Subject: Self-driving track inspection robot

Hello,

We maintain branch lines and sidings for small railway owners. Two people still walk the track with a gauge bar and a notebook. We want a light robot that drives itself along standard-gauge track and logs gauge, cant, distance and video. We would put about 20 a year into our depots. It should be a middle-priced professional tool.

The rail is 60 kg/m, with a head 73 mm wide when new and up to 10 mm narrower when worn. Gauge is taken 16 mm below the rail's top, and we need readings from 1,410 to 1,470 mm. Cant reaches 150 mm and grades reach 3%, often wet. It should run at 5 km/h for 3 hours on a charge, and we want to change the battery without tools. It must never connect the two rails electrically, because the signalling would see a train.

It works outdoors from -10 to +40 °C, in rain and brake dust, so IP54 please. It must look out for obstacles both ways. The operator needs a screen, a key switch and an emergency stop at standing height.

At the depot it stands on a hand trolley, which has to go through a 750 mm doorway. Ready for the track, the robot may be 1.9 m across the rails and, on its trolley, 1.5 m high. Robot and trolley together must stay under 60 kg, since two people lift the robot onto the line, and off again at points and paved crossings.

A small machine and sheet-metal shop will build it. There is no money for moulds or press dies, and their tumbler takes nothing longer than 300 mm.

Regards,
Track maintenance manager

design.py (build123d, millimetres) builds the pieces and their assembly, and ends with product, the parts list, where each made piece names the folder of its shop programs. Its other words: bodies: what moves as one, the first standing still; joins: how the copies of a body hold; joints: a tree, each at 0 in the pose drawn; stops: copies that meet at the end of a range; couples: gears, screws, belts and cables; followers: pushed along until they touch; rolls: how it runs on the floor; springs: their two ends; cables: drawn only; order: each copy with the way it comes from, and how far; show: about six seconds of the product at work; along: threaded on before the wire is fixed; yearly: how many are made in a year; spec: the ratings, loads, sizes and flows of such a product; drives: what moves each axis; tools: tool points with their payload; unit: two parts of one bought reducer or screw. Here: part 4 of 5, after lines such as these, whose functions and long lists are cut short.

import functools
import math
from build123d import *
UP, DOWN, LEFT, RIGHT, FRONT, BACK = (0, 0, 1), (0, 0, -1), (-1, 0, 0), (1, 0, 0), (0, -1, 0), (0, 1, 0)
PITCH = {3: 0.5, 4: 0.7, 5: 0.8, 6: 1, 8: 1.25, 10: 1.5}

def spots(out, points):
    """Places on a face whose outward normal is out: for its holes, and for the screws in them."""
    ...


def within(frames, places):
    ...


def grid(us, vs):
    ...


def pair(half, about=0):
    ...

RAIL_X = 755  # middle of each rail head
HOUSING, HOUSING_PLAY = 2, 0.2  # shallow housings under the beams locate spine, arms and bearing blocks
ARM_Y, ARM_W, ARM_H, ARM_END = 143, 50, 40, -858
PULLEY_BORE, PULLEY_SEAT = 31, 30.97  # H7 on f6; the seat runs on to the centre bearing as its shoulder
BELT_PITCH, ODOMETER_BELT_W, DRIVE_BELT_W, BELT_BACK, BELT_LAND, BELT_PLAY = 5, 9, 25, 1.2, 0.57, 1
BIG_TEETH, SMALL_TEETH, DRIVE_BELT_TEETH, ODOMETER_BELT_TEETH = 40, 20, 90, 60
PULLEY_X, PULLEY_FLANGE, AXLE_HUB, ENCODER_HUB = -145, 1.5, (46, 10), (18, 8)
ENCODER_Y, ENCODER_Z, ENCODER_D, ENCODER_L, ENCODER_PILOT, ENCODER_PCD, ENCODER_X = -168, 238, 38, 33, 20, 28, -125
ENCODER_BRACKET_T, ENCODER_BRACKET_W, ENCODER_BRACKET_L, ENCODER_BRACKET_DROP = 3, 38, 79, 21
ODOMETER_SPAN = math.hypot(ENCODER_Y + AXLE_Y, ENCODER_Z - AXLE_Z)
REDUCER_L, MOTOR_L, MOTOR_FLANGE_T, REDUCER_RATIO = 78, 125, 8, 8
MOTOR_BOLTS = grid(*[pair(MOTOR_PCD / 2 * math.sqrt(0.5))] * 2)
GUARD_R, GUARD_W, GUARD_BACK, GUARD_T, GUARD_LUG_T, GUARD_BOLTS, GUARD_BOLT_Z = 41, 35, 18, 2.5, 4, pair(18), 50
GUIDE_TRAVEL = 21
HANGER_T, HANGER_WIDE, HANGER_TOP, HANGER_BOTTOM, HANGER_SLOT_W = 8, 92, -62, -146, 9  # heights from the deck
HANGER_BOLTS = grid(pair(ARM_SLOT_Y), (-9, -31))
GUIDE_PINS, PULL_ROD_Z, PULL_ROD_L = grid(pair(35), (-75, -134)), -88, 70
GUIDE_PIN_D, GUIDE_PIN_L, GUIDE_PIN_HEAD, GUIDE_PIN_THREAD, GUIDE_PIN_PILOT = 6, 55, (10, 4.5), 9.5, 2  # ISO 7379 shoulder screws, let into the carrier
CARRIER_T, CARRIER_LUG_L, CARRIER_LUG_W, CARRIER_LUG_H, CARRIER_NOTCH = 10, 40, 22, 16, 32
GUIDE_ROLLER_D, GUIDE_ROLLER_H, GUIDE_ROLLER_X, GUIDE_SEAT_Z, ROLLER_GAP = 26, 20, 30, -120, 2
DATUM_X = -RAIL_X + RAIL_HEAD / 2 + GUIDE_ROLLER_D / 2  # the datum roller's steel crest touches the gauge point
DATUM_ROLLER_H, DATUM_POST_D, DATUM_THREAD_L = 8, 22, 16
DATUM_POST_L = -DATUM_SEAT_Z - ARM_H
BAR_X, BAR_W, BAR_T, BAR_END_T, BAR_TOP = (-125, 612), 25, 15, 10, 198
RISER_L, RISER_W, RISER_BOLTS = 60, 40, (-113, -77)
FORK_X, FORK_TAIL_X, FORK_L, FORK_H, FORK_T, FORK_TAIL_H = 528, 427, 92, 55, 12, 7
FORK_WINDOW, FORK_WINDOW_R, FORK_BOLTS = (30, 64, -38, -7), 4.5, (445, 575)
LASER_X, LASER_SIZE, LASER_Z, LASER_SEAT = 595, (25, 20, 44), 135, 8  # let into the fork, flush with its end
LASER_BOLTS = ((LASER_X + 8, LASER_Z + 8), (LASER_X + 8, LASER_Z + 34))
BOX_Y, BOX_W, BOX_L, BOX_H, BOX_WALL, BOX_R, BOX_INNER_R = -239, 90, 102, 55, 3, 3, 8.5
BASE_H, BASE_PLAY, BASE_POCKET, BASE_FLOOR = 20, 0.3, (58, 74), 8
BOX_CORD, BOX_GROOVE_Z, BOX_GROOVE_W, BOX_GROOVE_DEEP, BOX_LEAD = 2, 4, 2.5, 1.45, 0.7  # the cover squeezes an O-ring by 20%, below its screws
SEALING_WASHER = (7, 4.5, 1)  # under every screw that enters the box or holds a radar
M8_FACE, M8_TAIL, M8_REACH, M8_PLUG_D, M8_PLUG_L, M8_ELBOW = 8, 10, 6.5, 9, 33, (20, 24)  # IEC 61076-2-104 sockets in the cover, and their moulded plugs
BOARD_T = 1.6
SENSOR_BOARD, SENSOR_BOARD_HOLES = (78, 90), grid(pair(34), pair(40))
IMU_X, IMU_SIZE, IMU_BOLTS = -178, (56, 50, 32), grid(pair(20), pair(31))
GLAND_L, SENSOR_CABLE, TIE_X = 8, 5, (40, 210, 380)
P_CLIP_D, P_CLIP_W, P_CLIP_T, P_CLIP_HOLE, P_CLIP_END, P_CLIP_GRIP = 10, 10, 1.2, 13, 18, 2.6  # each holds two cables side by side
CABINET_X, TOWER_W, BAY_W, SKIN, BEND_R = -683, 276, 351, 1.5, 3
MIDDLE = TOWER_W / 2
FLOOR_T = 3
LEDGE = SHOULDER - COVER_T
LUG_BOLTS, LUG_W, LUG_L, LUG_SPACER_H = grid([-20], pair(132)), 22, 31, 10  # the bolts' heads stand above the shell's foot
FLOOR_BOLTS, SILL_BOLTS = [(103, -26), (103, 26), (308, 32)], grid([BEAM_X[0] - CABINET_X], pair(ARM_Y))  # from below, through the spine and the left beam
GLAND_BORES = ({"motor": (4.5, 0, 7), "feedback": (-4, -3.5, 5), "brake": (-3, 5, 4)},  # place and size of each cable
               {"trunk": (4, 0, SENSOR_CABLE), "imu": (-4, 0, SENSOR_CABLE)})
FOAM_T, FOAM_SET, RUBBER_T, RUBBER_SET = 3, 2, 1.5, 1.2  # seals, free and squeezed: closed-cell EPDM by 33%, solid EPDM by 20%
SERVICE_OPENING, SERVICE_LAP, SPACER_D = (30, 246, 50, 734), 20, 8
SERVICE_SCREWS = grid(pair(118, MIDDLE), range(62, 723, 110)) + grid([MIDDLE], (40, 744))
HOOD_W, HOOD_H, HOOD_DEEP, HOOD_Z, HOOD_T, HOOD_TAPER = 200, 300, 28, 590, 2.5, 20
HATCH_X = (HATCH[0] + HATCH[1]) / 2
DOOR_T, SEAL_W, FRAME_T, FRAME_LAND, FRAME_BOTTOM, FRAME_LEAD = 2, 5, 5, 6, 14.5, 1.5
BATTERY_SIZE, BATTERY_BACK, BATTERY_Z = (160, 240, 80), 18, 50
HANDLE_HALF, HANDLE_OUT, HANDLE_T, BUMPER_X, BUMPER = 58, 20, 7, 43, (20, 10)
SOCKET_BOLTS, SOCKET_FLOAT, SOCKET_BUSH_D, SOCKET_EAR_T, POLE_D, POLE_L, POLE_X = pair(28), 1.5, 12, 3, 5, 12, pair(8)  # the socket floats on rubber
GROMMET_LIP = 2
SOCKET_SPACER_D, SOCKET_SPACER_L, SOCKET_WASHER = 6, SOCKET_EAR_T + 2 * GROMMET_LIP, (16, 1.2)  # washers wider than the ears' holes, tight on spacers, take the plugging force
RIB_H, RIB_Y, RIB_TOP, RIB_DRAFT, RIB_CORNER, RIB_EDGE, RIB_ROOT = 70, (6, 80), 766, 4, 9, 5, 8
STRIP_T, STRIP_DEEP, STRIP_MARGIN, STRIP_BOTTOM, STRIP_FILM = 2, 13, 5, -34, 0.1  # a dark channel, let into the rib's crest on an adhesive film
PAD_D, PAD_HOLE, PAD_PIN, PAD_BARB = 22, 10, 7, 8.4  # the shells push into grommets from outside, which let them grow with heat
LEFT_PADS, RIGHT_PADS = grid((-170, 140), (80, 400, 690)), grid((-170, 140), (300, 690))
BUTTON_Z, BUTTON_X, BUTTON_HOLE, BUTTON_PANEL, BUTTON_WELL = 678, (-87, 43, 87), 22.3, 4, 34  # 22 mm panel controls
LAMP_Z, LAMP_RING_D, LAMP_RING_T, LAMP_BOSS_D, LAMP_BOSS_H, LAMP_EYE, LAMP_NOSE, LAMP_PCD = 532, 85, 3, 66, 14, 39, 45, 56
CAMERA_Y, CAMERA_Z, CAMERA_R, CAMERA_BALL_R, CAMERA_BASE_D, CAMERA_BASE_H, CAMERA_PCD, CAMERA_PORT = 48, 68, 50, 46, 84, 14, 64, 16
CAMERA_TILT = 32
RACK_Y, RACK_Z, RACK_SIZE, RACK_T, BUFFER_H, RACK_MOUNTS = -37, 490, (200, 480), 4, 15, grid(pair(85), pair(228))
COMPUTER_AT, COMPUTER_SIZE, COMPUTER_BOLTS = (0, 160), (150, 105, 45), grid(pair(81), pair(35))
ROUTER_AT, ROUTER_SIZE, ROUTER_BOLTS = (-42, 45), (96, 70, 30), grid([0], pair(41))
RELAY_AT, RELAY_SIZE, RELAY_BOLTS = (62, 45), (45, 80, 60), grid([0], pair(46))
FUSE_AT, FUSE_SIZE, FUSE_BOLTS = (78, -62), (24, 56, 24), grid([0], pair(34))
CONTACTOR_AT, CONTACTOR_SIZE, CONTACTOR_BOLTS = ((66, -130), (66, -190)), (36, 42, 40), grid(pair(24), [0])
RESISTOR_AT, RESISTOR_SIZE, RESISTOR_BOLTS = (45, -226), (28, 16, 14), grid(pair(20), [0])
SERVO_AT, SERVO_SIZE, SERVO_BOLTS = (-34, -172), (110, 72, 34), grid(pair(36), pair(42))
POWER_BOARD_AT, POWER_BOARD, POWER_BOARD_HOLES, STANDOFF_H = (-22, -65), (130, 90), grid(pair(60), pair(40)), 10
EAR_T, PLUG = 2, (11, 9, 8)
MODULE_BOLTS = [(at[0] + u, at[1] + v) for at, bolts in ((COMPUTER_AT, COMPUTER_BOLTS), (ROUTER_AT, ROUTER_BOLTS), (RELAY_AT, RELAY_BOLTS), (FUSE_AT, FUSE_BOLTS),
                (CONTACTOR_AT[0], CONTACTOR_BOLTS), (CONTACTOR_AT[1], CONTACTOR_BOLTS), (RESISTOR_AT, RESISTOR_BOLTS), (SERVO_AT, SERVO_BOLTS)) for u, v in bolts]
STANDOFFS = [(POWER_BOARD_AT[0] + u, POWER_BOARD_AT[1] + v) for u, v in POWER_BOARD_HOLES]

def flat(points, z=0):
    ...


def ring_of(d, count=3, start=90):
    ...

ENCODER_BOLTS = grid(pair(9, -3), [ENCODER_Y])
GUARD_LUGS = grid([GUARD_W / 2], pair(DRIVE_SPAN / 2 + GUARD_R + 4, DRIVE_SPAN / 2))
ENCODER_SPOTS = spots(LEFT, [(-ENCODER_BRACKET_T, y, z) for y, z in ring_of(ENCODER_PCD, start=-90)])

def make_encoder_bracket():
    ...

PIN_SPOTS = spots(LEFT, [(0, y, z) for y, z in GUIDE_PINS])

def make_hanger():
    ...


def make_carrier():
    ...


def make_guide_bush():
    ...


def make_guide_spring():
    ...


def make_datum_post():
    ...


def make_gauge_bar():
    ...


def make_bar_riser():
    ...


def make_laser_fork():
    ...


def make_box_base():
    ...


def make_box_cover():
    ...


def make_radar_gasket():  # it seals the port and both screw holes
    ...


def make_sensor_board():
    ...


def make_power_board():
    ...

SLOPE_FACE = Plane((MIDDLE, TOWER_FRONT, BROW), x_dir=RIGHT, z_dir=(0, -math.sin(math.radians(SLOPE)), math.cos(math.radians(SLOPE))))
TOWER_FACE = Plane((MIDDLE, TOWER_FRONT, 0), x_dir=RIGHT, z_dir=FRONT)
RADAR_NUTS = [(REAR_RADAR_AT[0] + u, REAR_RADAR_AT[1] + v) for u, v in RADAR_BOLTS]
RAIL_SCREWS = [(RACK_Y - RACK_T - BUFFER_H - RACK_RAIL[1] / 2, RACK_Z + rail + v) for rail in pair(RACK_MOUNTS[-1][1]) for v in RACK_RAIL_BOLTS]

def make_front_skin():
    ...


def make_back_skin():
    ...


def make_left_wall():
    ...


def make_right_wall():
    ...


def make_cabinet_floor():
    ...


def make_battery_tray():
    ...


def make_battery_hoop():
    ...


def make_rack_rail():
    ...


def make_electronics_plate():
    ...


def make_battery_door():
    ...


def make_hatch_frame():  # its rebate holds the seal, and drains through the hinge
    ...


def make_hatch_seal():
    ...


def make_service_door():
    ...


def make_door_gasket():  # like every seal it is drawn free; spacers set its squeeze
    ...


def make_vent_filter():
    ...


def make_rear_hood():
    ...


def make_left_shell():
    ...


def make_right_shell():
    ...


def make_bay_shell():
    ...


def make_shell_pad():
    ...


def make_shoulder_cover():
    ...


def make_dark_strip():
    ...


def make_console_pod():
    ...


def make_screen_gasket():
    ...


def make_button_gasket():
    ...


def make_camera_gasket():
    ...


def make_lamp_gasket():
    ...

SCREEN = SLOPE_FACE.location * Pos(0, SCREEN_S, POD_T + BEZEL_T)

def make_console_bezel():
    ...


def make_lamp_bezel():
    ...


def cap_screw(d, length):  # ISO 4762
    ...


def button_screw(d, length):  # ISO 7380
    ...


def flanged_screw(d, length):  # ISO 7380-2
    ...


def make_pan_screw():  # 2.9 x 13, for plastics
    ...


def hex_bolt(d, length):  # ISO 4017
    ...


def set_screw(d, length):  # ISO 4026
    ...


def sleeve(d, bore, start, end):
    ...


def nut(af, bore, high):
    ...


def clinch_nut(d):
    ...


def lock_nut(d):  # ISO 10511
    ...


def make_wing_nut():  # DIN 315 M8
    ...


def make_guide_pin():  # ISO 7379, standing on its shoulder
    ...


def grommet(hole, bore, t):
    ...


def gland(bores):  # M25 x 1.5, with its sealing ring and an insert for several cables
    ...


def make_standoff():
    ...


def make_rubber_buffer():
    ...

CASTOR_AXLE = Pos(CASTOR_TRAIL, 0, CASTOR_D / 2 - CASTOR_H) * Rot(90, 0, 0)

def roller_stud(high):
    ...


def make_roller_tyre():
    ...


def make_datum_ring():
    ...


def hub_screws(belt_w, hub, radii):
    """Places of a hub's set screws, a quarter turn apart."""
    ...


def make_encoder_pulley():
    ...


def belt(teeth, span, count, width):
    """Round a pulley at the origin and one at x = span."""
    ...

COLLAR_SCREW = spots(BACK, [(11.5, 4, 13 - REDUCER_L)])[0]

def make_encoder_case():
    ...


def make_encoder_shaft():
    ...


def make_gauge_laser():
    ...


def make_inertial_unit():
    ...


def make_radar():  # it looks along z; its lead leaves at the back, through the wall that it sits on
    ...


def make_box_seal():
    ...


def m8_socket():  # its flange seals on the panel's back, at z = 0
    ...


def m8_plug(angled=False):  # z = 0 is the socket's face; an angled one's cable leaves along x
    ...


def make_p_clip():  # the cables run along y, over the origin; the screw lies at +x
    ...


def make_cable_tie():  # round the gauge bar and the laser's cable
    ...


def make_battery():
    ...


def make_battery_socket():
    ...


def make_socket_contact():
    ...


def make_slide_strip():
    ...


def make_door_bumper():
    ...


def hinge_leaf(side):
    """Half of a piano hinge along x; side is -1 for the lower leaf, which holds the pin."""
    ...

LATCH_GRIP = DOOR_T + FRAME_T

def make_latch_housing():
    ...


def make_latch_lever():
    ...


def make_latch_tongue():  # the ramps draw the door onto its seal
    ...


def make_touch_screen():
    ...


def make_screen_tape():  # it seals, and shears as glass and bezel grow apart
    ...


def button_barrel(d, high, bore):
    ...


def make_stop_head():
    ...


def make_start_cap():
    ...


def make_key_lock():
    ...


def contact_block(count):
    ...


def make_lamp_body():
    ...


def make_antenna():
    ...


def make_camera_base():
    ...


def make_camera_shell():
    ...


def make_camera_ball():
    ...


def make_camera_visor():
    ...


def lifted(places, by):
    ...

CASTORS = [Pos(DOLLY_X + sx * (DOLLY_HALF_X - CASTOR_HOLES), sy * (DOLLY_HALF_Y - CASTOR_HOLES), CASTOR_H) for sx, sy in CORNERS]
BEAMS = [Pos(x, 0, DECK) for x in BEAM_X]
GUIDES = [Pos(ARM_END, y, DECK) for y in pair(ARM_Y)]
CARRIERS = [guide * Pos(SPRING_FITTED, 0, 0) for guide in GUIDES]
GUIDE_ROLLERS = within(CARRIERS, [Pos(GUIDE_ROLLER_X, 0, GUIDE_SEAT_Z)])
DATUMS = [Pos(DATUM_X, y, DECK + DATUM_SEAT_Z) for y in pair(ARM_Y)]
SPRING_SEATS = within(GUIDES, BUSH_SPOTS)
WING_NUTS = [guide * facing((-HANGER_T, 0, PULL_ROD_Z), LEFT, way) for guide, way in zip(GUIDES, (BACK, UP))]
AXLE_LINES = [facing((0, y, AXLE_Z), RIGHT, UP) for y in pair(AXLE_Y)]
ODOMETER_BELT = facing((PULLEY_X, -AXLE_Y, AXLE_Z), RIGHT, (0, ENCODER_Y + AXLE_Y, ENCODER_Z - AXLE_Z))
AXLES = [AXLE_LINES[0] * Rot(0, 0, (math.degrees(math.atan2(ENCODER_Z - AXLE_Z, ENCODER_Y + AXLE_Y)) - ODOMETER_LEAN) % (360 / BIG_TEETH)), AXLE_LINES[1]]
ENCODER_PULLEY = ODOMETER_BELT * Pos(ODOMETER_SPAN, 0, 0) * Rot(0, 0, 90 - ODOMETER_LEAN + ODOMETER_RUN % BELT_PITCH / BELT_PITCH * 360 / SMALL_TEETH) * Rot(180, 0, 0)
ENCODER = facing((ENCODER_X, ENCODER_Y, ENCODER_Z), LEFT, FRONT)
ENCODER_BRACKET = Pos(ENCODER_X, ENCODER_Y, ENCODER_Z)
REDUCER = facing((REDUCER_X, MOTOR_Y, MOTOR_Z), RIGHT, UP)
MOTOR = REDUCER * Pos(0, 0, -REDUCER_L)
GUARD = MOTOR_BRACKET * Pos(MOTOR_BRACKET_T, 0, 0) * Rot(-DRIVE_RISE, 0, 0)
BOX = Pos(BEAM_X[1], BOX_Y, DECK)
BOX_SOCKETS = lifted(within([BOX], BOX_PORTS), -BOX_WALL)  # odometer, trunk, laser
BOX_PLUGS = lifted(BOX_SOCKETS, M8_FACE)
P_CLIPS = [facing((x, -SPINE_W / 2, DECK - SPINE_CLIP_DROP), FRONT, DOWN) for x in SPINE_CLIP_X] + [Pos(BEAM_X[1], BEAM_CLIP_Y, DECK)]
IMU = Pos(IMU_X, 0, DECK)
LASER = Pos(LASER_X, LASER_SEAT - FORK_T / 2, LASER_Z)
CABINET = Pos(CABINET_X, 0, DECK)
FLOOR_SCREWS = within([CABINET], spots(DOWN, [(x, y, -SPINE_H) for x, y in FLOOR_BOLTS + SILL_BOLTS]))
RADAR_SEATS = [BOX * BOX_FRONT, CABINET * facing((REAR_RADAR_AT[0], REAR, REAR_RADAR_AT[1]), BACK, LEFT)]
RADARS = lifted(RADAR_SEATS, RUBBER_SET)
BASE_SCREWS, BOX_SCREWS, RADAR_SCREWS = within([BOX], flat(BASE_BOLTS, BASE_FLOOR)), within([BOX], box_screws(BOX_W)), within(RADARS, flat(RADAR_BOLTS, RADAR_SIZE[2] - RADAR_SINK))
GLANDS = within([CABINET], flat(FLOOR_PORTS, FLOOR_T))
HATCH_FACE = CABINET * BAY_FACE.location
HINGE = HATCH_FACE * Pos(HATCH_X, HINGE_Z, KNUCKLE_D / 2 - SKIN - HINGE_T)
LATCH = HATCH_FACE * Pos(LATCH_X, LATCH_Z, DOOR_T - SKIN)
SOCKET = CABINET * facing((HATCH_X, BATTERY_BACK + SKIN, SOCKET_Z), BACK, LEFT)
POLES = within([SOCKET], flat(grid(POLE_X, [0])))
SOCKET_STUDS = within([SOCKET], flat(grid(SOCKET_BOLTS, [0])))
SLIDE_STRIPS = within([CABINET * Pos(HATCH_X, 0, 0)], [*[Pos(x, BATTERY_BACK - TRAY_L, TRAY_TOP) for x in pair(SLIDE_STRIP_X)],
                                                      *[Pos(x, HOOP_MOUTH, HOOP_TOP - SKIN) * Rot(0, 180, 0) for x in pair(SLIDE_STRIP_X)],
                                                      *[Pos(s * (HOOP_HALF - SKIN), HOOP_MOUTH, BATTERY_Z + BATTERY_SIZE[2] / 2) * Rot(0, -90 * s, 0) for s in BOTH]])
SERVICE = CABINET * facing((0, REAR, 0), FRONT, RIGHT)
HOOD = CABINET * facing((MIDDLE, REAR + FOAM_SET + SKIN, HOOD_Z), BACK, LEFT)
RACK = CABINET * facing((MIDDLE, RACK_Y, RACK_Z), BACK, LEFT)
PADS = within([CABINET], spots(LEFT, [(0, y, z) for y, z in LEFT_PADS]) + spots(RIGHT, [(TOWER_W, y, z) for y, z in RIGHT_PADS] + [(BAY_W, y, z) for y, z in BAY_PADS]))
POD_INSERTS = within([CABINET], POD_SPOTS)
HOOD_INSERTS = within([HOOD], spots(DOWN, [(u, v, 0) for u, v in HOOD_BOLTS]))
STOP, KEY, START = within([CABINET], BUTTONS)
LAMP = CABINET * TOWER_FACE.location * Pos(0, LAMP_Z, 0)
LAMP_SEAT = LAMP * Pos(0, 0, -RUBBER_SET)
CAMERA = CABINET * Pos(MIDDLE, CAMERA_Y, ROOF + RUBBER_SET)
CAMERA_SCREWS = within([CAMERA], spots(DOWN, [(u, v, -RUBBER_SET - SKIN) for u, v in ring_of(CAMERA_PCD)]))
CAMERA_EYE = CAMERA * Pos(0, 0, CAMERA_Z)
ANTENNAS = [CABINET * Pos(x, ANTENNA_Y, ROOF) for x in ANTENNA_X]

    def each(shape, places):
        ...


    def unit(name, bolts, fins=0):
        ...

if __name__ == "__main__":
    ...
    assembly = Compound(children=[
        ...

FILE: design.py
        *each(make_pan_screw(), within([GUARD], spots(DOWN, [(x, y, -GUARD_LUG_T) for x, y in GUARD_LUGS]))),  # Pan screw

        ENCODER_BRACKET * make_encoder_bracket(),  # Encoder bracket-1
        *each(button_screw(5, 12), within(BEAMS[1:], flat(ENCODER_BOLTS, ENCODER_BRACKET_T))),  # Bracket screw
        ENCODER * make_encoder_case(),  # Encoder case-1
        ENCODER_PULLEY * Pos(0, 0, PULLEY_X - ENCODER_X) * make_encoder_shaft(),  # Encoder shaft-1
        *each(button_screw(3, 8), within([ENCODER_BRACKET], ENCODER_SPOTS)),  # Encoder screw
        ENCODER_PULLEY * make_encoder_pulley(),  # Encoder pulley-1
        ENCODER_PULLEY * hub_screws(ODOMETER_BELT_W, ENCODER_HUB, [2.5 + 6])[0] * set_screw(3, 6),  # Encoder pulley screw-1
        ODOMETER_BELT * belt((BIG_TEETH, SMALL_TEETH), ODOMETER_SPAN, ODOMETER_BELT_TEETH, ODOMETER_BELT_W),  # Odometer belt-1

        *each(make_hanger(), GUIDES),  # Hanger
        *each(cap_screw(5, 20), within(GUIDES, spots(LEFT, [(-HANGER_T, y, z) for y, z in HANGER_BOLTS]))),  # Hanger screw
        *each(make_guide_bush(), SPRING_SEATS),  # Guide bush
        *each(make_guide_spring(), SPRING_SEATS),  # Guide spring
        *each(make_carrier(), CARRIERS),  # Carrier
        *each(make_guide_pin(), lifted(within(CARRIERS, PIN_SPOTS), -GUIDE_PIN_PILOT)),  # Guide pin
        *each(hex_bolt(8, PULL_ROD_L), within(CARRIERS, spots(RIGHT, [(CARRIER_T, 0, PULL_ROD_Z)]))),  # Pull rod
        *each(make_wing_nut(), WING_NUTS),  # Wing nut
        *each(roller_stud(GUIDE_ROLLER_H), GUIDE_ROLLERS),  # Guide roller stud
        *each(make_roller_tyre(), GUIDE_ROLLERS),  # Guide roller
        *each(make_datum_post(), DATUMS),  # Datum post
        *each(roller_stud(DATUM_ROLLER_H), DATUMS),  # Datum roller stud
        *each(make_datum_ring(), DATUMS),  # Datum roller

        Pos(sum(RISER_BOLTS) / 2, 0, BAR_TOP - HOUSING) * make_bar_riser(),  # Bar riser-1
        Pos(0, 0, BAR_TOP) * make_gauge_bar(),  # Gauge bar-1
        *each(cap_screw(6, 55), spots(DOWN, [(x, 0, BAR_TOP - BAR_T) for x in RISER_BOLTS])),  # Riser screw
        Pos(FORK_X, 0, BAR_TOP - BAR_END_T) * make_laser_fork(),  # Laser fork-1
        *each(button_screw(5, 16), flat(grid(FORK_BOLTS, [0]), BAR_TOP)),  # Fork screw
        LASER * make_gauge_laser(),  # Gauge laser-1
        *each(cap_screw(3, 30), spots(FRONT, [(x, LASER_SEAT - FORK_T / 2 - LASER_SIZE[1], z) for x, z in LASER_BOLTS])),  # Laser screw
        *each(lock_nut(3), spots(BACK, [(x, FORK_T / 2, z) for x, z in LASER_BOLTS])),  # Laser nut
        *each(make_cable_tie(), [Pos(x, 0, BAR_TOP) for x in TIE_X]),  # Cable tie

        BOX * make_box_base(),  # Box base-1
        BOX * Pos(0, 0, BOX_GROOVE_Z + BOX_GROOVE_W / 2) * make_box_seal(),  # Box seal-1
        *each(sleeve(*SEALING_WASHER[:2], 0, SEALING_WASHER[2]), BASE_SCREWS + BOX_SCREWS + RADAR_SCREWS),  # Sealing washer
        *each(cap_screw(4, 16), lifted(BASE_SCREWS, SEALING_WASHER[2])),  # Base screw
        BOX * Pos(0, 0, BASE_H) * make_sensor_board(),  # Sensor board-1
        *each(cap_screw(3, 8), within([BOX], flat(SENSOR_BOARD_HOLES, BASE_H + BOARD_T))),  # Sensor board screw
        BOX * make_box_cover(),  # Box cover-1
        *each(button_screw(4, 10), lifted(BOX_SCREWS, SEALING_WASHER[2])),  # Box screw
        BOX_SOCKETS[0] * m8_socket(),  # Odometer socket-1
        BOX_SOCKETS[1] * m8_socket(),  # Trunk socket-1
        BOX_SOCKETS[2] * m8_socket(),  # Laser socket-1
        *each(nut(12, 10, 2.5), lifted(BOX_SOCKETS, BOX_WALL)),  # Panel nut
        BOX_PLUGS[0] * m8_plug(angled=True),  # Odometer plug-1
        BOX_PLUGS[1] * m8_plug(),  # Trunk plug-1
        BOX_PLUGS[2] * m8_plug(),  # Laser plug-1
        *each(make_p_clip(), P_CLIPS),  # Cable clip
        *each(flanged_screw(4, 10), within(P_CLIPS, flat([(P_CLIP_HOLE, 0)], P_CLIP_GRIP))),  # Cable clip screw
        IMU * make_inertial_unit(),  # Inertial unit-1
        *each(cap_screw(4, 10), within([IMU], flat(IMU_BOLTS, EAR_T))),  # Inertial unit screw
        *each(make_radar(), RADARS),  # Radar
        *each(make_radar_gasket(), RADAR_SEATS),  # Radar gasket
        *each(button_screw(4, 10), lifted(RADAR_SCREWS, SEALING_WASHER[2])),  # Radar screw

        CABINET * make_cabinet_floor(),  # Cabinet floor-1
        CABINET * make_front_skin(),  # Front skin-1
        CABINET * make_back_skin(),  # Back skin-1
        CABINET * make_left_wall(),  # Left wall-1
        CABINET * make_right_wall(),  # Right wall-1
        CABINET * Pos(HATCH_X, BATTERY_BACK, 0) * make_battery_tray(),  # Battery tray-1
        CABINET * Pos(HATCH_X, BATTERY_BACK - BEND_R, 0) * make_battery_hoop(),  # Battery hoop-1
        *each(make_rack_rail(), [RACK * Pos(0, y, -RACK_T - BUFFER_H) for y in pair(RACK_MOUNTS[-1][1])]),  # Rack rail
        *each(button_screw(4, 10), within([CABINET], [spot for x, out in ((0, LEFT), (TOWER_W, RIGHT)) for spot in spots(out, [(x, y, z) for y, z in RAIL_SCREWS])])),  # Rail screw
        *each(clinch_nut(6), within([CABINET], flat(FLOOR_BOLTS + SILL_BOLTS, FLOOR_T))),  # Floor nut
        *each(cap_screw(6, 50), FLOOR_SCREWS),  # Floor screw
        *each(sleeve(12, 6.4, 0, LUG_SPACER_H), within([CABINET], flat(LUG_BOLTS, FLOOR_T))),  # Lug spacer
        *each(cap_screw(6, 25), within([CABINET], flat(LUG_BOLTS, FLOOR_T + LUG_SPACER_H))),  # Lug screw
        GLANDS[0] * gland(GLAND_BORES[0]),  # Motor gland-1
        GLANDS[1] * gland(GLAND_BORES[1]),  # Sensor gland-1
        *each(nut(32, 25, 6), lifted(GLANDS, -FLOOR_T - 6)),  # Gland nut

        HINGE * hinge_leaf(-1),  # Hinge fixed leaf-1
        HINGE * hinge_leaf(1),  # Hinge moving leaf-1
        HATCH_FACE * Pos(0, 0, -SKIN) * make_battery_door(),  # Battery door-1
        HATCH_FACE * Pos(0, 0, -SKIN) * make_hatch_frame(),  # Hatch frame-1
        HATCH_FACE * Pos(0, 0, -SKIN - FOAM_SET) * make_hatch_seal(),  # Hatch seal-1
        HATCH_FACE * Pos(HATCH_X + BUMPER_X, BATTERY_Z + BATTERY_SIZE[2] / 2, -SKIN) * make_door_bumper(),  # Door bumper-1
        LATCH * make_latch_housing(),  # Latch housing-1
        LATCH * Pos(0, 0, -DOOR_T - 4) * nut(20, 16, 4),  # Latch nut-1
        LATCH * make_latch_lever(),  # Latch lever-1
        LATCH * make_latch_tongue(),  # Latch tongue-1
        *each(make_slide_strip(), SLIDE_STRIPS),  # Slide strip
        CABINET * Pos(HATCH_X, BATTERY_BACK, BATTERY_Z) * make_battery(),  # Battery-1
        SOCKET * make_battery_socket(),  # Battery socket-1
        *each(make_socket_contact(), POLES),  # Socket contact
        *each(grommet(SOCKET_BUSH_D, SOCKET_SPACER_D, SOCKET_EAR_T), lifted(SOCKET_STUDS, GROMMET_LIP + SOCKET_EAR_T)),  # Socket grommet
        *each(sleeve(4, 0, 0, 18), lifted(SOCKET_STUDS, -SKIN)),  # Socket stud
        *each(sleeve(SOCKET_SPACER_D, 4.2, 0, SOCKET_SPACER_L), SOCKET_STUDS),  # Socket spacer
        *each(sleeve(SOCKET_WASHER[0], 4.3, 0, SOCKET_WASHER[1]), lifted(SOCKET_STUDS, SOCKET_SPACER_L)),  # Socket washer
        *each(lock_nut(4), lifted(SOCKET_STUDS, SOCKET_SPACER_L + SOCKET_WASHER[1])),  # Socket nut

        CABINET * make_left_shell(),  # Left shell-1
        CABINET * Pos(-RIB_H - STRIP_FILM, 0, 0) * make_dark_strip(),  # Dark strip-1
        CABINET * Pos(TOWER_W, 0, 0) * make_right_shell(),  # Right shell-1
        CABINET * Pos(BAY_W, 0, 0) * make_bay_shell(),  # Bay shell-1
        CABINET * Pos(TOWER_W, 0, LEDGE) * make_shoulder_cover(),  # Shoulder cover-1
        *each(make_shell_pad(), PADS),  # Shell pad
        *each(grommet(PAD_HOLE, PAD_PIN, SKIN), PADS),  # Shell grommet

        CABINET * make_console_pod(),  # Console pod-1
        CABINET * make_console_bezel(),  # Console bezel-1
        *each(sleeve(5, 4, -8, 0), POD_INSERTS),  # Pod insert
        *each(button_screw(4, 10), lifted(POD_INSERTS, FOAM_SET + SKIN)),  # Pod screw
        CABINET * SLOPE_FACE.location * make_screen_gasket(),  # Screen gasket-1
        CABINET * TOWER_FACE.location * make_button_gasket(),  # Button gasket-1
        CABINET * SCREEN * make_screen_tape(),  # Screen tape-1
        CABINET * SCREEN * make_touch_screen(),  # Touch screen-1
        STOP * button_barrel(29.5, 8, 18),  # Stop barrel-1
        STOP * make_stop_head(),  # Stop head-1
        KEY * button_barrel(28, 12, 18),  # Key barrel-1
        KEY * make_key_lock(),  # Key lock-1
        START * button_barrel(29, 4.9, 18),  # Start barrel-1
        START * make_start_cap(),  # Start cap-1
        *each(sleeve(29, 22, -5, 0), lifted([STOP, KEY, START], -BUTTON_PANEL)),  # Button nut
        STOP * contact_block(2),  # Stop contacts-1
        KEY * contact_block(1),  # Key contacts-1
        START * contact_block(1),  # Start contacts-1
        LAMP * make_lamp_bezel(),  # Lamp bezel-1
        LAMP_SEAT * Pos(0, 0, -SKIN) * make_lamp_gasket(),  # Lamp gasket-1
        LAMP_SEAT * make_lamp_body(),  # Lamp body-1
        LAMP_SEAT * sleeve(LAMP_NOSE - 2, 0, 8, 10),  # Lamp lens-1
        *each(cap_screw(3, 10), within([LAMP_SEAT], spots(DOWN, [(u, v, -SKIN - 3) for u, v in ring_of(LAMP_PCD)]))),  # Lamp screw
        CAMERA * Pos(0, 0, -RUBBER_SET) * make_camera_gasket(),  # Camera gasket-1
        CAMERA * make_camera_base(),  # Camera base-1
        CAMERA_EYE * make_camera_shell(),  # Camera shell-1
        CAMERA_EYE * Rot(-CAMERA_TILT, 0, 0) * make_camera_ball(),  # Camera ball-1
        CAMERA_EYE * Rot(-CAMERA_TILT, 0, 0) * make_camera_visor(),  # Camera visor-1
        *each(button_screw(4, 8), CAMERA_SCREWS),  # Camera screw
        *each(make_antenna(), ANTENNAS),  # Antenna
        *each(nut(8, 6.35, 2.5), lifted(ANTENNAS, -SKIN - 2.5)),  # Antenna nut

        *each(make_rubber_buffer(), within([RACK], flat(RACK_MOUNTS, -RACK_T - BUFFER_H))),  # Rubber buffer
        RACK * make_electronics_plate(),  # Electronics plate-1
        *each(cap_screw(4, 8), within([RACK], flat(RACK_MOUNTS))),  # Plate screw
        unit("computer", COMPUTER_BOLTS, 12),  # Computer-1
        unit("router", ROUTER_BOLTS),  # Router-1
        unit("relay", RELAY_BOLTS),  # Safety relay-1
        unit("fuse", FUSE_BOLTS),  # Fuse holder-1
        unit("main contactor", CONTACTOR_BOLTS),  # Contactor-1
        unit("drive contactor", CONTACTOR_BOLTS),  # Contactor-2
        unit("resistor", RESISTOR_BOLTS),  # Precharge resistor-1
        unit("servo", SERVO_BOLTS),  # Servo drive-1
        *each(cap_screw(4, 6), within([RACK], flat(MODULE_BOLTS, EAR_T))),  # Unit screw
        *each(make_standoff(), within([RACK], flat(STANDOFFS))),  # Standoff
        RACK * Pos(*POWER_BOARD_AT, STANDOFF_H) * make_power_board(),  # Power board-1
        *each(cap_screw(3, 6), within([RACK], flat(STANDOFFS, STANDOFF_H + BOARD_T))),  # Power board screw

        *each(clinch_nut(4), within([SERVICE], flat(SERVICE_SCREWS + RADAR_NUTS, SKIN))),  # Clinch nut
        SERVICE * Pos(0, 0, (FOAM_T - FOAM_SET) / 2) * make_door_gasket(),  # Door gasket-1
        *each(sleeve(SPACER_D, 4.3, -FOAM_SET, 0), within([SERVICE], flat(SERVICE_SCREWS))),  # Door spacer
        SERVICE * Pos(0, 0, -FOAM_SET) * make_service_door(),  # Service door-1
        *each(button_screw(4, 8), within([SERVICE], spots(DOWN, [(x, z, -FOAM_SET - SKIN) for x, z in SERVICE_SCREWS]))),  # Door screw
        SERVICE * Pos(MIDDLE, HOOD_Z, -FOAM_SET) * make_vent_filter(),  # Vent filter-1
        HOOD * make_rear_hood(),  # Rear hood-1
        *each(sleeve(5, 4, -8, 0), HOOD_INSERTS),  # Hood insert
        *each(button_screw(4, 8), lifted(HOOD_INSERTS, SKIN)),  # Hood screw
    ])


# The product
def made(material, finish, **more):
    return {"material": material, "finish": finish, **more}


def bought(name, material=None, finish=None, grams=None, threads=None, **more):
    given = {"material": material, "finish": finish, "grams": grams, "threads": threads}
    return {"bought": name, **{k: v for k, v in given.items() if v}, **more}


def thread(d, start, end, male=False, pitch=None):
    return {"male": male, "d": d, "pitch": pitch or PITCH[d], "from": list(start), "to": list(end)}


def axial(d, z0, z1, male=False, pitch=None, points=((0, 0),)):
    return [thread(d, (x, y, z0), (x, y, z1), male, pitch) for x, y in points]


def hub_threads(belt_w, hub, bore, d, count):
    return [thread(d, point(spot), point(spot, 0, 0, (bore - hub[0]) / 2)) for spot in hub_screws(belt_w, hub, [hub[0] / 2] * count)]


def c(name, *numbers):
    return [f"{name}-{n}" for n in numbers]


def upto(name, last, first=1):
    return c(name, *range(first, last + 1))


def point(place, *offset):
    return [round(v, 3) for v in (place * Pos(*offset or (0, 0, 0))).position]


def way(place, *offset):
    return [round(v, 4) for v in (place * Pos(*offset or UP)).position - place.position]


BAR, SHEET, AXLE_STEEL = "aluminium 6061-T6", "aluminium 5052-H32", "stainless steel 304"
BLACK, BLACKED, POWDER, WHITE = "#17181b anodised", "blackened steel", "#1b1c20 paint", "white paint"
MADE = {
    "Cross rail": made("aluminium 6063-T6", BLACK), "Side rail": made("aluminium 6063-T6", BLACK), "Clip rail": made("aluminium 6063-T6", BLACK), "Corner angle": made("aluminium 6063-T6", BLACK),
    "Post": made("PA12", "black plastic"), "Rod clip": made("PA12", "black plastic"), "Clip liner": made("rubber NR", "#c9b558 plastic"),
    "Left beam": made(BAR, BLACK), "Right beam": made(BAR, BLACK), "Spine": made(BAR, BLACK), "Guide arm": made(BAR, BLACK), "Bearing block": made(BAR, BLACK),
    "Floating block": made(BAR, BLACK),
    **dict.fromkeys(("Inner rod", "Outer rod", "Near stub", "Far stub"), made(AXLE_STEEL, BLACKED)),
    "Coupling sleeve": made("aluminium 7075-T6", "#4b4c52 anodised"), "Near roller": made(BAR, BLACK), "Far roller": made(BAR, BLACK),
    "Motor bracket": made(BAR, BLACK), "Belt guard": made("PA12", "black plastic"), "Guard pan": made("PA12", "black plastic"), "Encoder bracket": made(SHEET, BLACK),
    "Hanger": made(BAR, BLACK), "Carrier": made(BAR, BLACK), "Guide spring": made("spring steel", "#1f66b0 paint"),
    "Datum post": made(BAR, BLACK, threads=axial(10, DATUM_POST_L + 3, DATUM_POST_L + DATUM_THREAD_L, True)),
    "Bar riser": made(BAR, BLACK), "Gauge bar": made("aluminium 7075-T6", BLACK), "Laser fork": made(BAR, BLACK), "Box base": made(BAR, BLACK), "Box cover": made(BAR, BLACK),
    "Sensor board": made("FR4", "green plastic"), "Power board": made("FR4", "green plastic"),
    "Cabinet floor": made(SHEET, POWDER), "Front skin": made(SHEET, POWDER), "Back skin": made(SHEET, POWDER), "Left wall": made(SHEET, POWDER), "Right wall": made(SHEET, POWDER),
    "Battery tray": made(SHEET, POWDER), "Battery hoop": made(SHEET, POWDER), "Rack rail": made(BAR, POWDER), "Battery door": made(SHEET, POWDER), "Service door": made(SHEET, POWDER),
    "Electronics plate": made(SHEET, "aluminium"), "Hatch frame": made(BAR, POWDER), "Vent filter": made("felt", "grey"), "Rear hood": made("PA12", POWDER),
    **dict.fromkeys(("Door gasket", "Screen gasket", "Button gasket"), made("foam", "black rubber")), **dict.fromkeys(("Camera gasket", "Lamp gasket"), made("rubber EPDM", "black rubber")),
    "Left shell": made("ABS", WHITE), "Right shell": made("ABS", WHITE), "Bay shell": made("ABS", WHITE), "Shoulder cover": made("ABS", WHITE), "Shell pad": made("ABS", "white plastic"),
    "Dark strip": made("ABS", "#0d0e12 plastic"), "Console pod": made("PA12", POWDER), "Console bezel": made("PA12", "#dcdcde paint"), "Lamp bezel": made(BAR, BLACK),
    "Guide bush": made("acetal (POM)", "black plastic"), "Radar gasket": made("rubber EPDM", "black rubber"),
}
MADE["Guide arm"]["threads"] = [thread(10, (DATUM_X - ARM_END, 0, -ARM_H), (DATUM_X - ARM_END, 0, DATUM_THREAD_L + 3 - ARM_H))]

MADE["Carrier"]["threads"] = [thread(8, (0, 0, PULL_ROD_Z), (CARRIER_T, 0, PULL_ROD_Z))] + [thread(5, (GUIDE_PIN_PILOT, y, z), (CARRIER_T, y, z)) for y, z in GUIDE_PINS]
STANDARD = {
    "ISO4762 M6x14": ["Angle screw"], "ISO4762 M6x16": ["Clip screw"], "ISO4762 M6x25": ["Block screw", "Lug screw"], "ISO4762 M6x30": ["Lap screw"],
    "ISO4762 M6x40": ["Foot screw"], "ISO4762 M6x45": ["Post screw"], "ISO4762 M6x50": ["Floor screw"], "ISO4762 M6x55": ["Riser screw"],
    "ISO4762 M5x16": ["Coupling screw"], "ISO4762 M5x20": ["Motor screw", "Hanger screw"], "ISO4762 M5x25": ["Jack screw"], "ISO4762 M5x35": ["Lock screw"],
    "ISO4762 M4x6": ["Unit screw"], "ISO4762 M4x8": ["Plate screw"], "ISO4762 M4x10": ["Guard screw", "Inertial unit screw"], "ISO4762 M4x12": ["Collar screw"], "ISO4762 M4x16": ["Base screw"],
    "ISO4762 M3x6": ["Power board screw"], "ISO4762 M3x8": ["Sensor board screw"], "ISO4762 M3x10": ["Lamp screw"], "ISO4762 M3x30": ["Laser screw"],
    "ISO7380 M8x20": ["Roller screw"], "ISO7380 M6x12": ["Castor screw"], "ISO7380 M5x12": ["Bracket screw"], "ISO7380 M5x16": ["Fork screw"], "ISO7380 M3x8": ["Encoder screw"],
    "ISO7380 M4x8": ["Camera screw", "Door screw", "Hood screw"], "ISO7380 M4x10": ["Box screw", "Pod screw", "Radar screw", "Rail screw"],
    "ISO4026 M6x8": ["Pulley screw"], "ISO4026 M5x16": ["Motor pulley screw"], "ISO4026 M3x6": ["Encoder pulley screw"], "ISO10642 M5x16": ["Reducer screw"], "ISO4017 M8x70": ["Pull rod"],
    "ISO7089 M6": ["Foot washer"], "ISO10511 M3": ["Laser nut"], "ISO10511 M4": ["Socket nut"], "STUD M4x18": ["Socket stud"], "CLINCH M4": ["Clinch nut"], "CLINCH M6": ["Floor nut"],
    "INSERT M4x8": ["Pod insert", "Hood insert"], "INSERT M5x10": ["Lock insert"], "INSERT M6x12": ["Post insert"], "FOOT 20x10": ["Door bumper"], "TAPPING 2.9x13": ["Pan screw"],
}
BEARING_NAME = "self-aligning ball bearing 2205-2RS, 25 x 52 x 18"
CASTOR_NAME = "braked swivel castor, 50 mm grey rubber wheel, 60 mm top plate, 40 kg"
REDUCER_NAME = "planetary reducer 8:1, 60 mm flange, 14 mm keyed shaft, 12 N m"
MOTOR_NAME = "brushless servo motor 24 V 150 W, 3000 rpm, 0.48 N m, with 2500-line encoder and spring-applied 0.5 N m brake"
ENCODER_NAME = "incremental rotary encoder 38 mm, 6 mm shaft, 2000 lines, 5 V, NPN open-collector outputs, IP65"
ROLLER_NAME = "stud-type track roller 26 x 20, sealed ball bearings, polyurethane tyre, M6 stud"
DATUM_NAME = "stud-type track roller 26 x 8, sealed ball bearings, hardened stainless ring with a 90 deg crest, M6 stud"
HINGE_NAME = "piano hinge 25 x 1, pin 4, cut to 168, aluminium, weld-on"  # its knuckles are masked for the powder coat
LATCH_NAME = "quarter-turn lever latch with detent, 16 mm hole, ramped tongue, IP65"
STOP_NAME = "red mushroom emergency stop switch, 40 mm low head, 22 mm hole, latching, two NC contacts, IP65"
KEY_NAME = "key-operated main switch, 22 mm hole, key out when off, one NO contact 10 A, IP65"
START_NAME = "green domed start button, 22 mm hole, spring return, one NO contact, IP65"
SOCKET_NAME = "blind-mate battery socket, 2 poles, 45 A, float mount"
LAMP_NAME = "LED spot lamp 12 V 5 W with reflector and lens, IP67"
CAMERA_NAME = "pan-tilt network camera 12 V 5 W with geared stepper motors, Ethernet and a supply lead, IP65"
M8_CODINGS = {"Odometer": "B, 5 pins", "Trunk": "A, 4 pins", "Laser": "A, 6 pins"}  # no plug fits another's socket
BUTTON_THREAD = axial(22, -11, -1, True, 1.5)
BOUGHT = {
    "Slot nut": bought("T-slot nut for profile, slot 8, M6, steel", "mild steel", "zinc steel", 13, axial(6, 1.2, -6.4)),
    "Castor plate": bought(CASTOR_NAME, "zinc steel", "zinc steel", 86), "Castor fork": bought(CASTOR_NAME, "zinc steel", "zinc steel", 120),
    "Castor wheel": bought(CASTOR_NAME, "rubber", "#55565a plastic", 33),
    "Bearing outer ring": bought(BEARING_NAME, "bearing steel 100Cr6", "steel", 113), "Bearing inner ring": bought(BEARING_NAME, "bearing steel 100Cr6", "steel", 50),
    "Bore circlip": bought("bore circlip DIN 472 52 x 2, groove 55 x 2.15", "spring steel", "blackened steel", 8.2, flexible=True),
    "Shaft circlip": bought("shaft circlip DIN 471 25 x 1.2, groove 23.9 x 1.3", "spring steel", "blackened steel", 1.8, flexible=True),
    **{name: bought(f"spring pin ISO 8752 5 x {length}, stainless", "stainless steel", "blackened steel", length / 10) for name, length in (("Near pin", 24), ("Sleeve pin", 36), ("Far pin", 26))},
    "Roller bush": bought("flanged plain bush 20 x 23 x 16.5, flange 30, self-lubricating plastic", "acetal (POM)", "dark grey plastic", 3),
    "Near tyre": bought("cast polyurethane tube 80 x 75, 90 Shore A, cut to 80", "polyurethane", "#17181b plastic", 58),
    "Far tyre": bought("cast polyurethane tube 80 x 75, 90 Shore A, cut to 125", "polyurethane", "#17181b plastic", 90),
    "Roller key": bought("parallel key DIN 6885 A 6 x 6 x 20", "steel C45", "steel", 5),
    "Clip washer": bought("large washer 6.4 x 18 x 1.6, stainless", "stainless steel 304", "stainless steel", 2.8),
    "Roller washer": bought("large washer 8.4 x 30 x 2, stainless", "stainless steel 304", "blackened steel", 10),
    "Axle pulley": bought("timing pulley HTD 5M, 40 teeth, 9 mm belt, bore 31 H7", "aluminium 6061", "aluminium", 111, hub_threads(ODOMETER_BELT_W, AXLE_HUB, PULLEY_BORE, 6, 2)),
    "Drive pulley": bought("timing pulley HTD 5M, 40 teeth, 25 mm belt, bore 31 H7", "aluminium 6061", "aluminium", 200, hub_threads(DRIVE_BELT_W, AXLE_HUB, PULLEY_BORE, 6, 2)),
    "Motor pulley": bought("timing pulley HTD 5M, 40 teeth, 25 mm belt, no flanges, bore 14, keyway", "aluminium 6061", "aluminium", 193, [thread(5, (9.3, 0, 0), (28, 0, 0))]),
    "Encoder pulley": bought("timing pulley HTD 5M, 20 teeth, 9 mm belt, one flange, bore 6", "aluminium 6061", "aluminium", 28, hub_threads(ODOMETER_BELT_W, ENCODER_HUB, 6, 3, 1)),
    "Drive belt": bought("timing belt round-tooth 5 mm, 25 wide, endless, 450 long, 90 teeth", "rubber", "black rubber", 39, flexible=True),
    "Odometer belt": bought("timing belt round-tooth 5 mm, 9 wide, endless, 300 long, 60 teeth", "rubber", "black rubber", 9, flexible=True),
    "Reducer housing": bought(REDUCER_NAME, "steel", "blackened steel", 620, axial(5, 0, -13, points=MOTOR_BOLTS) + axial(5, -REDUCER_L, 13 - REDUCER_L, points=MOTOR_BOLTS)),
    "Reducer output": bought(REDUCER_NAME, "steel", "steel", 260), "Reducer sun": bought(REDUCER_NAME, "steel", "steel", 120, [thread(4, point(COLLAR_SCREW, 0, 0, -4.75), point(COLLAR_SCREW, 0, 0, -16))]),
    "Motor stator": bought(MOTOR_NAME, "aluminium", "black paint", 1050), "Motor rotor": bought(MOTOR_NAME, "steel", "steel", 300),
    "Encoder case": bought(ENCODER_NAME, "aluminium", "black paint", 95, axial(3, 0, -7, points=ring_of(ENCODER_PCD, start=-90))), "Encoder shaft": bought(ENCODER_NAME, "stainless steel", "steel", 12),
    "Guide pin": bought("shoulder screw 6 x 55, M5, ISO 7379, stainless", "stainless steel 304", "stainless steel", 16, axial(5, -2.4, -GUIDE_PIN_THREAD, True)),  # tightened to 1.5 N m
    "Wing nut": bought("self-locking wing nut M8 with nylon insert, DIN 315 form", "stainless steel", "stainless steel", 17, axial(8, 0, 10.4)),
    "Guide roller stud": bought(ROLLER_NAME, "stainless steel", "steel", 14, axial(6, 0, 11, True)), "Guide roller": bought(ROLLER_NAME, "polyurethane", "#4a493c plastic", 24),
    "Datum roller stud": bought(DATUM_NAME, "stainless steel", "steel", 9, axial(6, 0, 11, True)), "Datum roller": bought(DATUM_NAME, "stainless steel 420", "steel", 22),
    "Gauge laser": bought("laser distance sensor 100 mm, range 35 mm each way, 12 V 1 W, IP67", "aluminium", "black paint", 85),
    "Cable tie": bought("nylon tie 3.6 wide, UV-proof, trimmed", "PA6", "black plastic", 0.5, flexible=True),
    "Cable clip": bought("nylon P-clip 10 mm, 10 wide, M4, black", "PA6", "black plastic", 0.85, flexible=True),
    "Cable clip screw": bought("flanged button head screw ISO 7380-2 M4 x 10", "stainless steel", "stainless steel", 1.7, axial(4, 0, -10, True)),
    "Inertial unit": bought("inertial unit with two-axis inclinometer and temperature output, 12 V 1 W, CAN, IP67", "aluminium", "black paint", 160),
    "Radar": bought("obstacle radar module 77 GHz, 12 V 2 W, CAN, IP67, potted lead with XH plug", "PBT", "black plastic", 60),
    "Box seal": bought("O-ring 105 x 2, EPDM, 70 Shore A", "rubber EPDM", "black rubber", 1.2),
    "Sealing washer": bought("bonded seal M4, 4.5 x 7 x 1, stainless with an EPDM lip", "stainless steel 304", "stainless steel", 0.15),
    **{f"{name} socket": bought(f"circular connector M8 {coding}, panel, rear mount, 30 V, IP67, with leads", "brass", "nickel", 7, axial(10, 0, M8_FACE, True, 0.75) + axial(8, 1, M8_FACE, False, 1))
       for name, coding in M8_CODINGS.items()},
    **{f"{name} plug": bought(f"moulded cable plug M8 {coding}, {'angled' if name == 'Odometer' else 'straight'}, 30 V, IP67", "TPU", "#c9c9bd plastic" if name == "Odometer" else "black plastic", 6,
                              axial(8, 0, -M8_REACH, True, 1)) for name, coding in M8_CODINGS.items()},
    "Panel nut": bought("panel nut M10 x 0.75, 12 across flats, nickel-plated brass", "brass", "nickel", 1, axial(10, 0, 2.5, False, 0.75)),
    "Motor gland": bought("cable gland M25 x 1.5 with slit insert for three cables, nylon, IP65", "PA6", "black plastic", 20, axial(25, 0, -9, True, 1.5)),
    "Sensor gland": bought("cable gland M25 x 1.5 with slit insert for two cables, nylon, IP65", "PA6", "black plastic", 20, axial(25, 0, -9, True, 1.5)),
    "Gland nut": bought("gland locknut M25 x 1.5, nylon", "PA6", "black plastic", 3, axial(25, 0, 6, False, 1.5)),
    "Door spacer": bought("round spacer M4 x 2, bore 4.3, outside 8, aluminium", "aluminium", "aluminium", 0.2),
    "Lug spacer": bought("aluminium round spacer M6 x 10, plain, outside 12", "aluminium", "aluminium", 2.2),
    "Shell grommet": bought("rubber grommet for a 10 mm hole, 10 x 7, 1.5 mm panel", "rubber EPDM", "black rubber", 0.6),
    "Socket grommet": bought("rubber grommet for a 12 mm hole, 12 x 6, 3 mm panel", "rubber EPDM", "black rubber", 1),
    "Socket spacer": bought("round spacer M4 x 7, bore 4.2, outside 6, stainless", "stainless steel 304", "stainless steel", 0.8),
    "Socket washer": bought("large or penny washer M4, 16 x 1.2, stainless", "stainless steel 304", "stainless steel", 1.8),
    "Hatch seal": bought("self-adhesive sealing tape 5 x 3, soft polyurethane foam, 15 kPa at 33%", "foam", "black rubber", 1.5),
    "Slide strip": bought("self-adhesive nylon slide strip 20 x 1, cut to 225", "PA6", "white plastic", 5),
    "Screen tape": bought("double-sided acrylic foam tape, 1 thick", "foam", "black rubber", 3.2),
    "Hinge fixed leaf": bought(HINGE_NAME, SHEET, POWDER, 9), "Hinge moving leaf": bought(HINGE_NAME, SHEET, POWDER, 7),
    "Latch housing": bought(LATCH_NAME, "zinc", "black paint", 18, axial(16, 0.1 - LATCH_GRIP, -0.5, True, 1)), "Latch nut": bought(LATCH_NAME, "zinc steel", "zinc steel", 5, axial(16, 0, 4, False, 1)),
    "Latch lever": bought(LATCH_NAME, "zinc", "black paint", 32), "Latch tongue": bought(LATCH_NAME, "zinc steel", "zinc steel", 19),
    "Battery": bought("lithium-ion battery pack 24 V 30 Ah with protection board, thermistor and blind-mate plug", "ABS", "dark grey plastic", 4000),
    "Battery socket": bought(SOCKET_NAME, "PA6", "black plastic", 22), "Socket contact": bought(SOCKET_NAME, "brass", "brass", 7.5),
    "Touch screen": bought("open-frame touch screen 10.1 inch, 16:10, 12 V 6 W, with HDMI, USB touch and a supply lead", "glass", "#7fb2de plastic", 750),
    "Stop barrel": bought(STOP_NAME, "PA6", "black plastic", 14, BUTTON_THREAD), "Stop head": bought(STOP_NAME, "PA6", "#a82830 plastic", 14),
    "Key barrel": bought(KEY_NAME, "PA6", "black plastic", 12, BUTTON_THREAD), "Key lock": bought(KEY_NAME, "zinc", "chrome", 24),
    "Start barrel": bought(START_NAME, "PA6", "black plastic", 12, BUTTON_THREAD), "Start cap": bought(START_NAME, "PC", "#0a7a52 plastic", 5),
    "Button nut": bought("fixing ring M22 x 1.5 for panel buttons", "PA6", "grey plastic", 3, axial(22, 0, -5, False, 1.5)),
    "Stop contacts": bought(STOP_NAME, "PA6", "grey plastic", 28), "Key contacts": bought(KEY_NAME, "PA6", "grey plastic", 19), "Start contacts": bought(START_NAME, "PA6", "grey plastic", 19),
    "Lamp body": bought(LAMP_NAME, "aluminium", "chrome", 130), "Lamp lens": bought(LAMP_NAME, "PC", "clear", 4),
    "Camera base": bought(CAMERA_NAME, "ABS", "white plastic", 130, axial(4, 0, 9, points=ring_of(CAMERA_PCD))), "Camera shell": bought(CAMERA_NAME, "ABS", "white plastic", 90),
    "Camera ball": bought(CAMERA_NAME, "ABS", "white plastic", 110), "Camera visor": bought(CAMERA_NAME, "PC", "#0d0e16 plastic", 15),
    "Antenna": bought("whip antenna 4G, 229 mm, sealed SMA bulkhead mount, IP67", "TPE", "black plastic", 32, axial(6.35, -11, -0.5, True, 0.7)),
    "Antenna nut": bought("SMA bulkhead nut 1/4-36", "brass", "brass", 0.5, axial(6.35, 0, 2.5, False, 0.7)),
    "Rubber buffer": bought("rubber buffer type B 15 x 15, M4", "rubber", "black rubber", 7, axial(4, 0, -10, True) + axial(4, BUFFER_H, BUFFER_H - 6)),
    "Standoff": bought("hexagon standoff M3 x 10, male-female", "brass", "brass", 2, axial(3, 0, -6, True) + axial(3, STANDOFF_H, STANDOFF_H - 6)),
    "Computer": bought("fanless computer 12 V 15 W with CAN, Ethernet, HDMI and USB", "aluminium", "dark grey paint", 900),
    "Router": bought("4G router with Ethernet switch, 12 V 4 W", "steel", "#2b4a78 paint", 260),
    "Safety relay": bought("safety relay 24 V 2 W, supply -20 to +25%, two channels, manual reset, feedback loop, three instant outputs and one that closes 0.5 s later", "PA6", "yellow plastic", 250),
    "Fuse holder": bought("fuse holder with 25 A blade fuse, 32 V", "PA6", "black plastic", 35),
    "Contactor": bought("DC contactor 50 A with mirror contact, suppressed 24 V coil 2 W", "PA6", "grey plastic", 120),
    "Precharge resistor": bought("wirewound resistor 10 ohm 25 W, aluminium housed", "aluminium", "aluminium", 15),
    "Servo drive": bought("servo drive 24 V, 10 A rated, 30 A peak, CAN with watchdog, safe torque off input, brake output", "aluminium", "black paint", 320),
}
PIECES = {**{name: {"folder": name.lower().replace(" ", "_"), **entry} for name, entry in MADE.items()},
          **{name: {"bought": size, "finish": "stainless steel"} if size.startswith(("ISO", "DIN")) else {"bought": size} for size, names in STANDARD.items() for name in names}, **BOUGHT}
SIDES, CORNER_NAMES = ("front", "rear"), ("front left", "front right", "rear right", "rear left")
AXLE_BODIES, AXLE_PULLEYS, BELTS = ("measuring axle", "driven axle"), ("Axle pulley-1", "Drive pulley-1"), ("Odometer belt-1", "Drive belt-1")


def axle_body(n):
    single = ("Near stub", "Near pin", "Inner rod", "Coupling sleeve", "Sleeve pin", "Outer rod", "Far stub", "Far pin", "Near roller", "Near tyre", "Roller key", "Shaft circlip")
    double = ("Bearing inner ring", "Coupling screw", "Pulley screw", "Roller washer", "Roller screw")
    return [AXLE_PULLEYS[n - 1]] + [f"{name}-{n}" for name in single] + [copy for name in double for copy in c(name, 2 * n - 1, 2 * n)]


BODIES = {
    "frame": [], "measuring axle": axle_body(1), "driven axle": axle_body(2),
    **{f"{side} far roller": [f"Far roller-{n}", f"Far tyre-{n}", *c("Roller bush", 2 * n - 1, 2 * n)] for n, side in enumerate(SIDES, 1)},
    "reducer output": ["Reducer output-1", "Motor pulley-1", "Motor pulley screw-1"], "motor rotor": ["Motor rotor-1", "Reducer sun-1", "Collar screw-1"],
    "odometer": ["Encoder shaft-1", "Encoder pulley-1", "Encoder pulley screw-1"],
    **{f"{side} carrier": [f"Carrier-{n}", f"Pull rod-{n}", f"Guide roller stud-{n}", *upto("Guide pin", 4 * n, 4 * n - 3)] for n, side in enumerate(SIDES, 1)},
    **{f"{side} wing nut": [f"Wing nut-{n}"] for n, side in enumerate(SIDES, 1)},
    **{f"{side} guide roller": [f"Guide roller-{n}"] for n, side in enumerate(SIDES, 1)},
    **{f"{side} datum roller": [f"Datum roller-{n}"] for n, side in enumerate(SIDES, 1)},
    "camera shell": ["Camera shell-1"], "camera ball": ["Camera ball-1", "Camera visor-1"],
    "battery door": ["Battery door-1", "Hinge moving leaf-1", "Door bumper-1", "Latch housing-1", "Latch nut-1"], "latch": ["Latch lever-1", "Latch tongue-1"], "battery": ["Battery-1"],
    "stop head": ["Stop head-1"], "key lock": ["Key lock-1"], "start cap": ["Start cap-1"],
    **{f"{corner} fork": [f"Castor fork-{n}"] for n, corner in enumerate(CORNER_NAMES, 1)},
    **{f"{corner} wheel": [f"Castor wheel-{n}"] for n, corner in enumerate(CORNER_NAMES, 1)},
}


def joint(name, kind, moves, place, axis, on="frame", **more):
    return {"name": name, "type": kind, "on": on, "moves": moves, "at": point(place), "axis": list(axis), **more}


DOOR_OPEN = 180  # the pin stands proud of the skin, so the open door hangs by its weight, clear of the hatch's edge
JOINTS = [
    joint("travel", "hinge", "driven axle", AXLE_LINES[1], RIGHT), joint("measuring axle", "hinge", "measuring axle", AXLE_LINES[0], RIGHT),
    joint("reducer", "hinge", "reducer output", REDUCER, RIGHT), joint("motor", "hinge", "motor rotor", MOTOR, RIGHT), joint("odometer", "hinge", "odometer", ENCODER, RIGHT),
    joint("pan", "hinge", "camera shell", CAMERA_EYE, UP, range=[-170, 170]),
    joint("tilt", "hinge", "camera ball", CAMERA_EYE, LEFT, "camera shell", range=[-15 - CAMERA_TILT, 90 - CAMERA_TILT]),
    joint("battery door", "hinge", "battery door", HINGE, RIGHT, range=[0, DOOR_OPEN], after={"latch": 90}, holds_by="hand"),
    joint("latch", "hinge", "latch", LATCH, FRONT, "battery door", range=[0, 90], holds_by=["Latch housing-1", "Latch lever-1"]),
    joint("battery", "slide", "battery", SOCKET, FRONT, range=[0, 280], after={"latch": 90, "battery door": DOOR_OPEN}, comes_out=True),
    joint("stop", "slide", "stop head", STOP, BACK, range=[0, 5]), joint("start", "slide", "start cap", START, BACK, range=[0, 3]),
    joint("key", "hinge", "key lock", KEY, BACK, range=[0, 90]),
]
for k, side in enumerate(SIDES):
    JOINTS += [joint(f"{side} guide", "slide", f"{side} carrier", CARRIERS[k] * Pos(0, 0, PULL_ROD_Z), RIGHT, range=[-GUIDE_TRAVEL, 0]),
               joint(f"{side} wing nut", "screw", f"{side} wing nut", WING_NUTS[k], RIGHT, f"{side} carrier", pitch=PITCH[8], range=[0, 360 * GUIDE_TRAVEL / PITCH[8]]),
               joint(f"{side} guide roller", "hinge", f"{side} guide roller", GUIDE_ROLLERS[k], UP, f"{side} carrier"),
               joint(f"{side} datum roller", "hinge", f"{side} datum roller", DATUMS[k], UP),
               joint(f"{side} far roller", "hinge", f"{side} far roller", AXLES[k] * Pos(0, 0, RAIL_X), RIGHT, AXLE_BODIES[k])]
for castor, corner in zip(CASTORS, CORNER_NAMES):
    JOINTS += [joint(f"{corner} swivel", "hinge", f"{corner} fork", castor, UP), joint(f"{corner} wheel", "hinge", f"{corner} wheel", castor * CASTOR_AXLE, BACK, f"{corner} fork")]


def joined(kind, firsts, seconds):
    return [[a, b, kind] for a, b in zip(firsts, seconds * len(firsts) if len(seconds) == 1 else seconds)]


PAD_COUNTS = (len(LEFT_PADS), len(LEFT_PADS) + len(RIGHT_PADS), len(PADS))
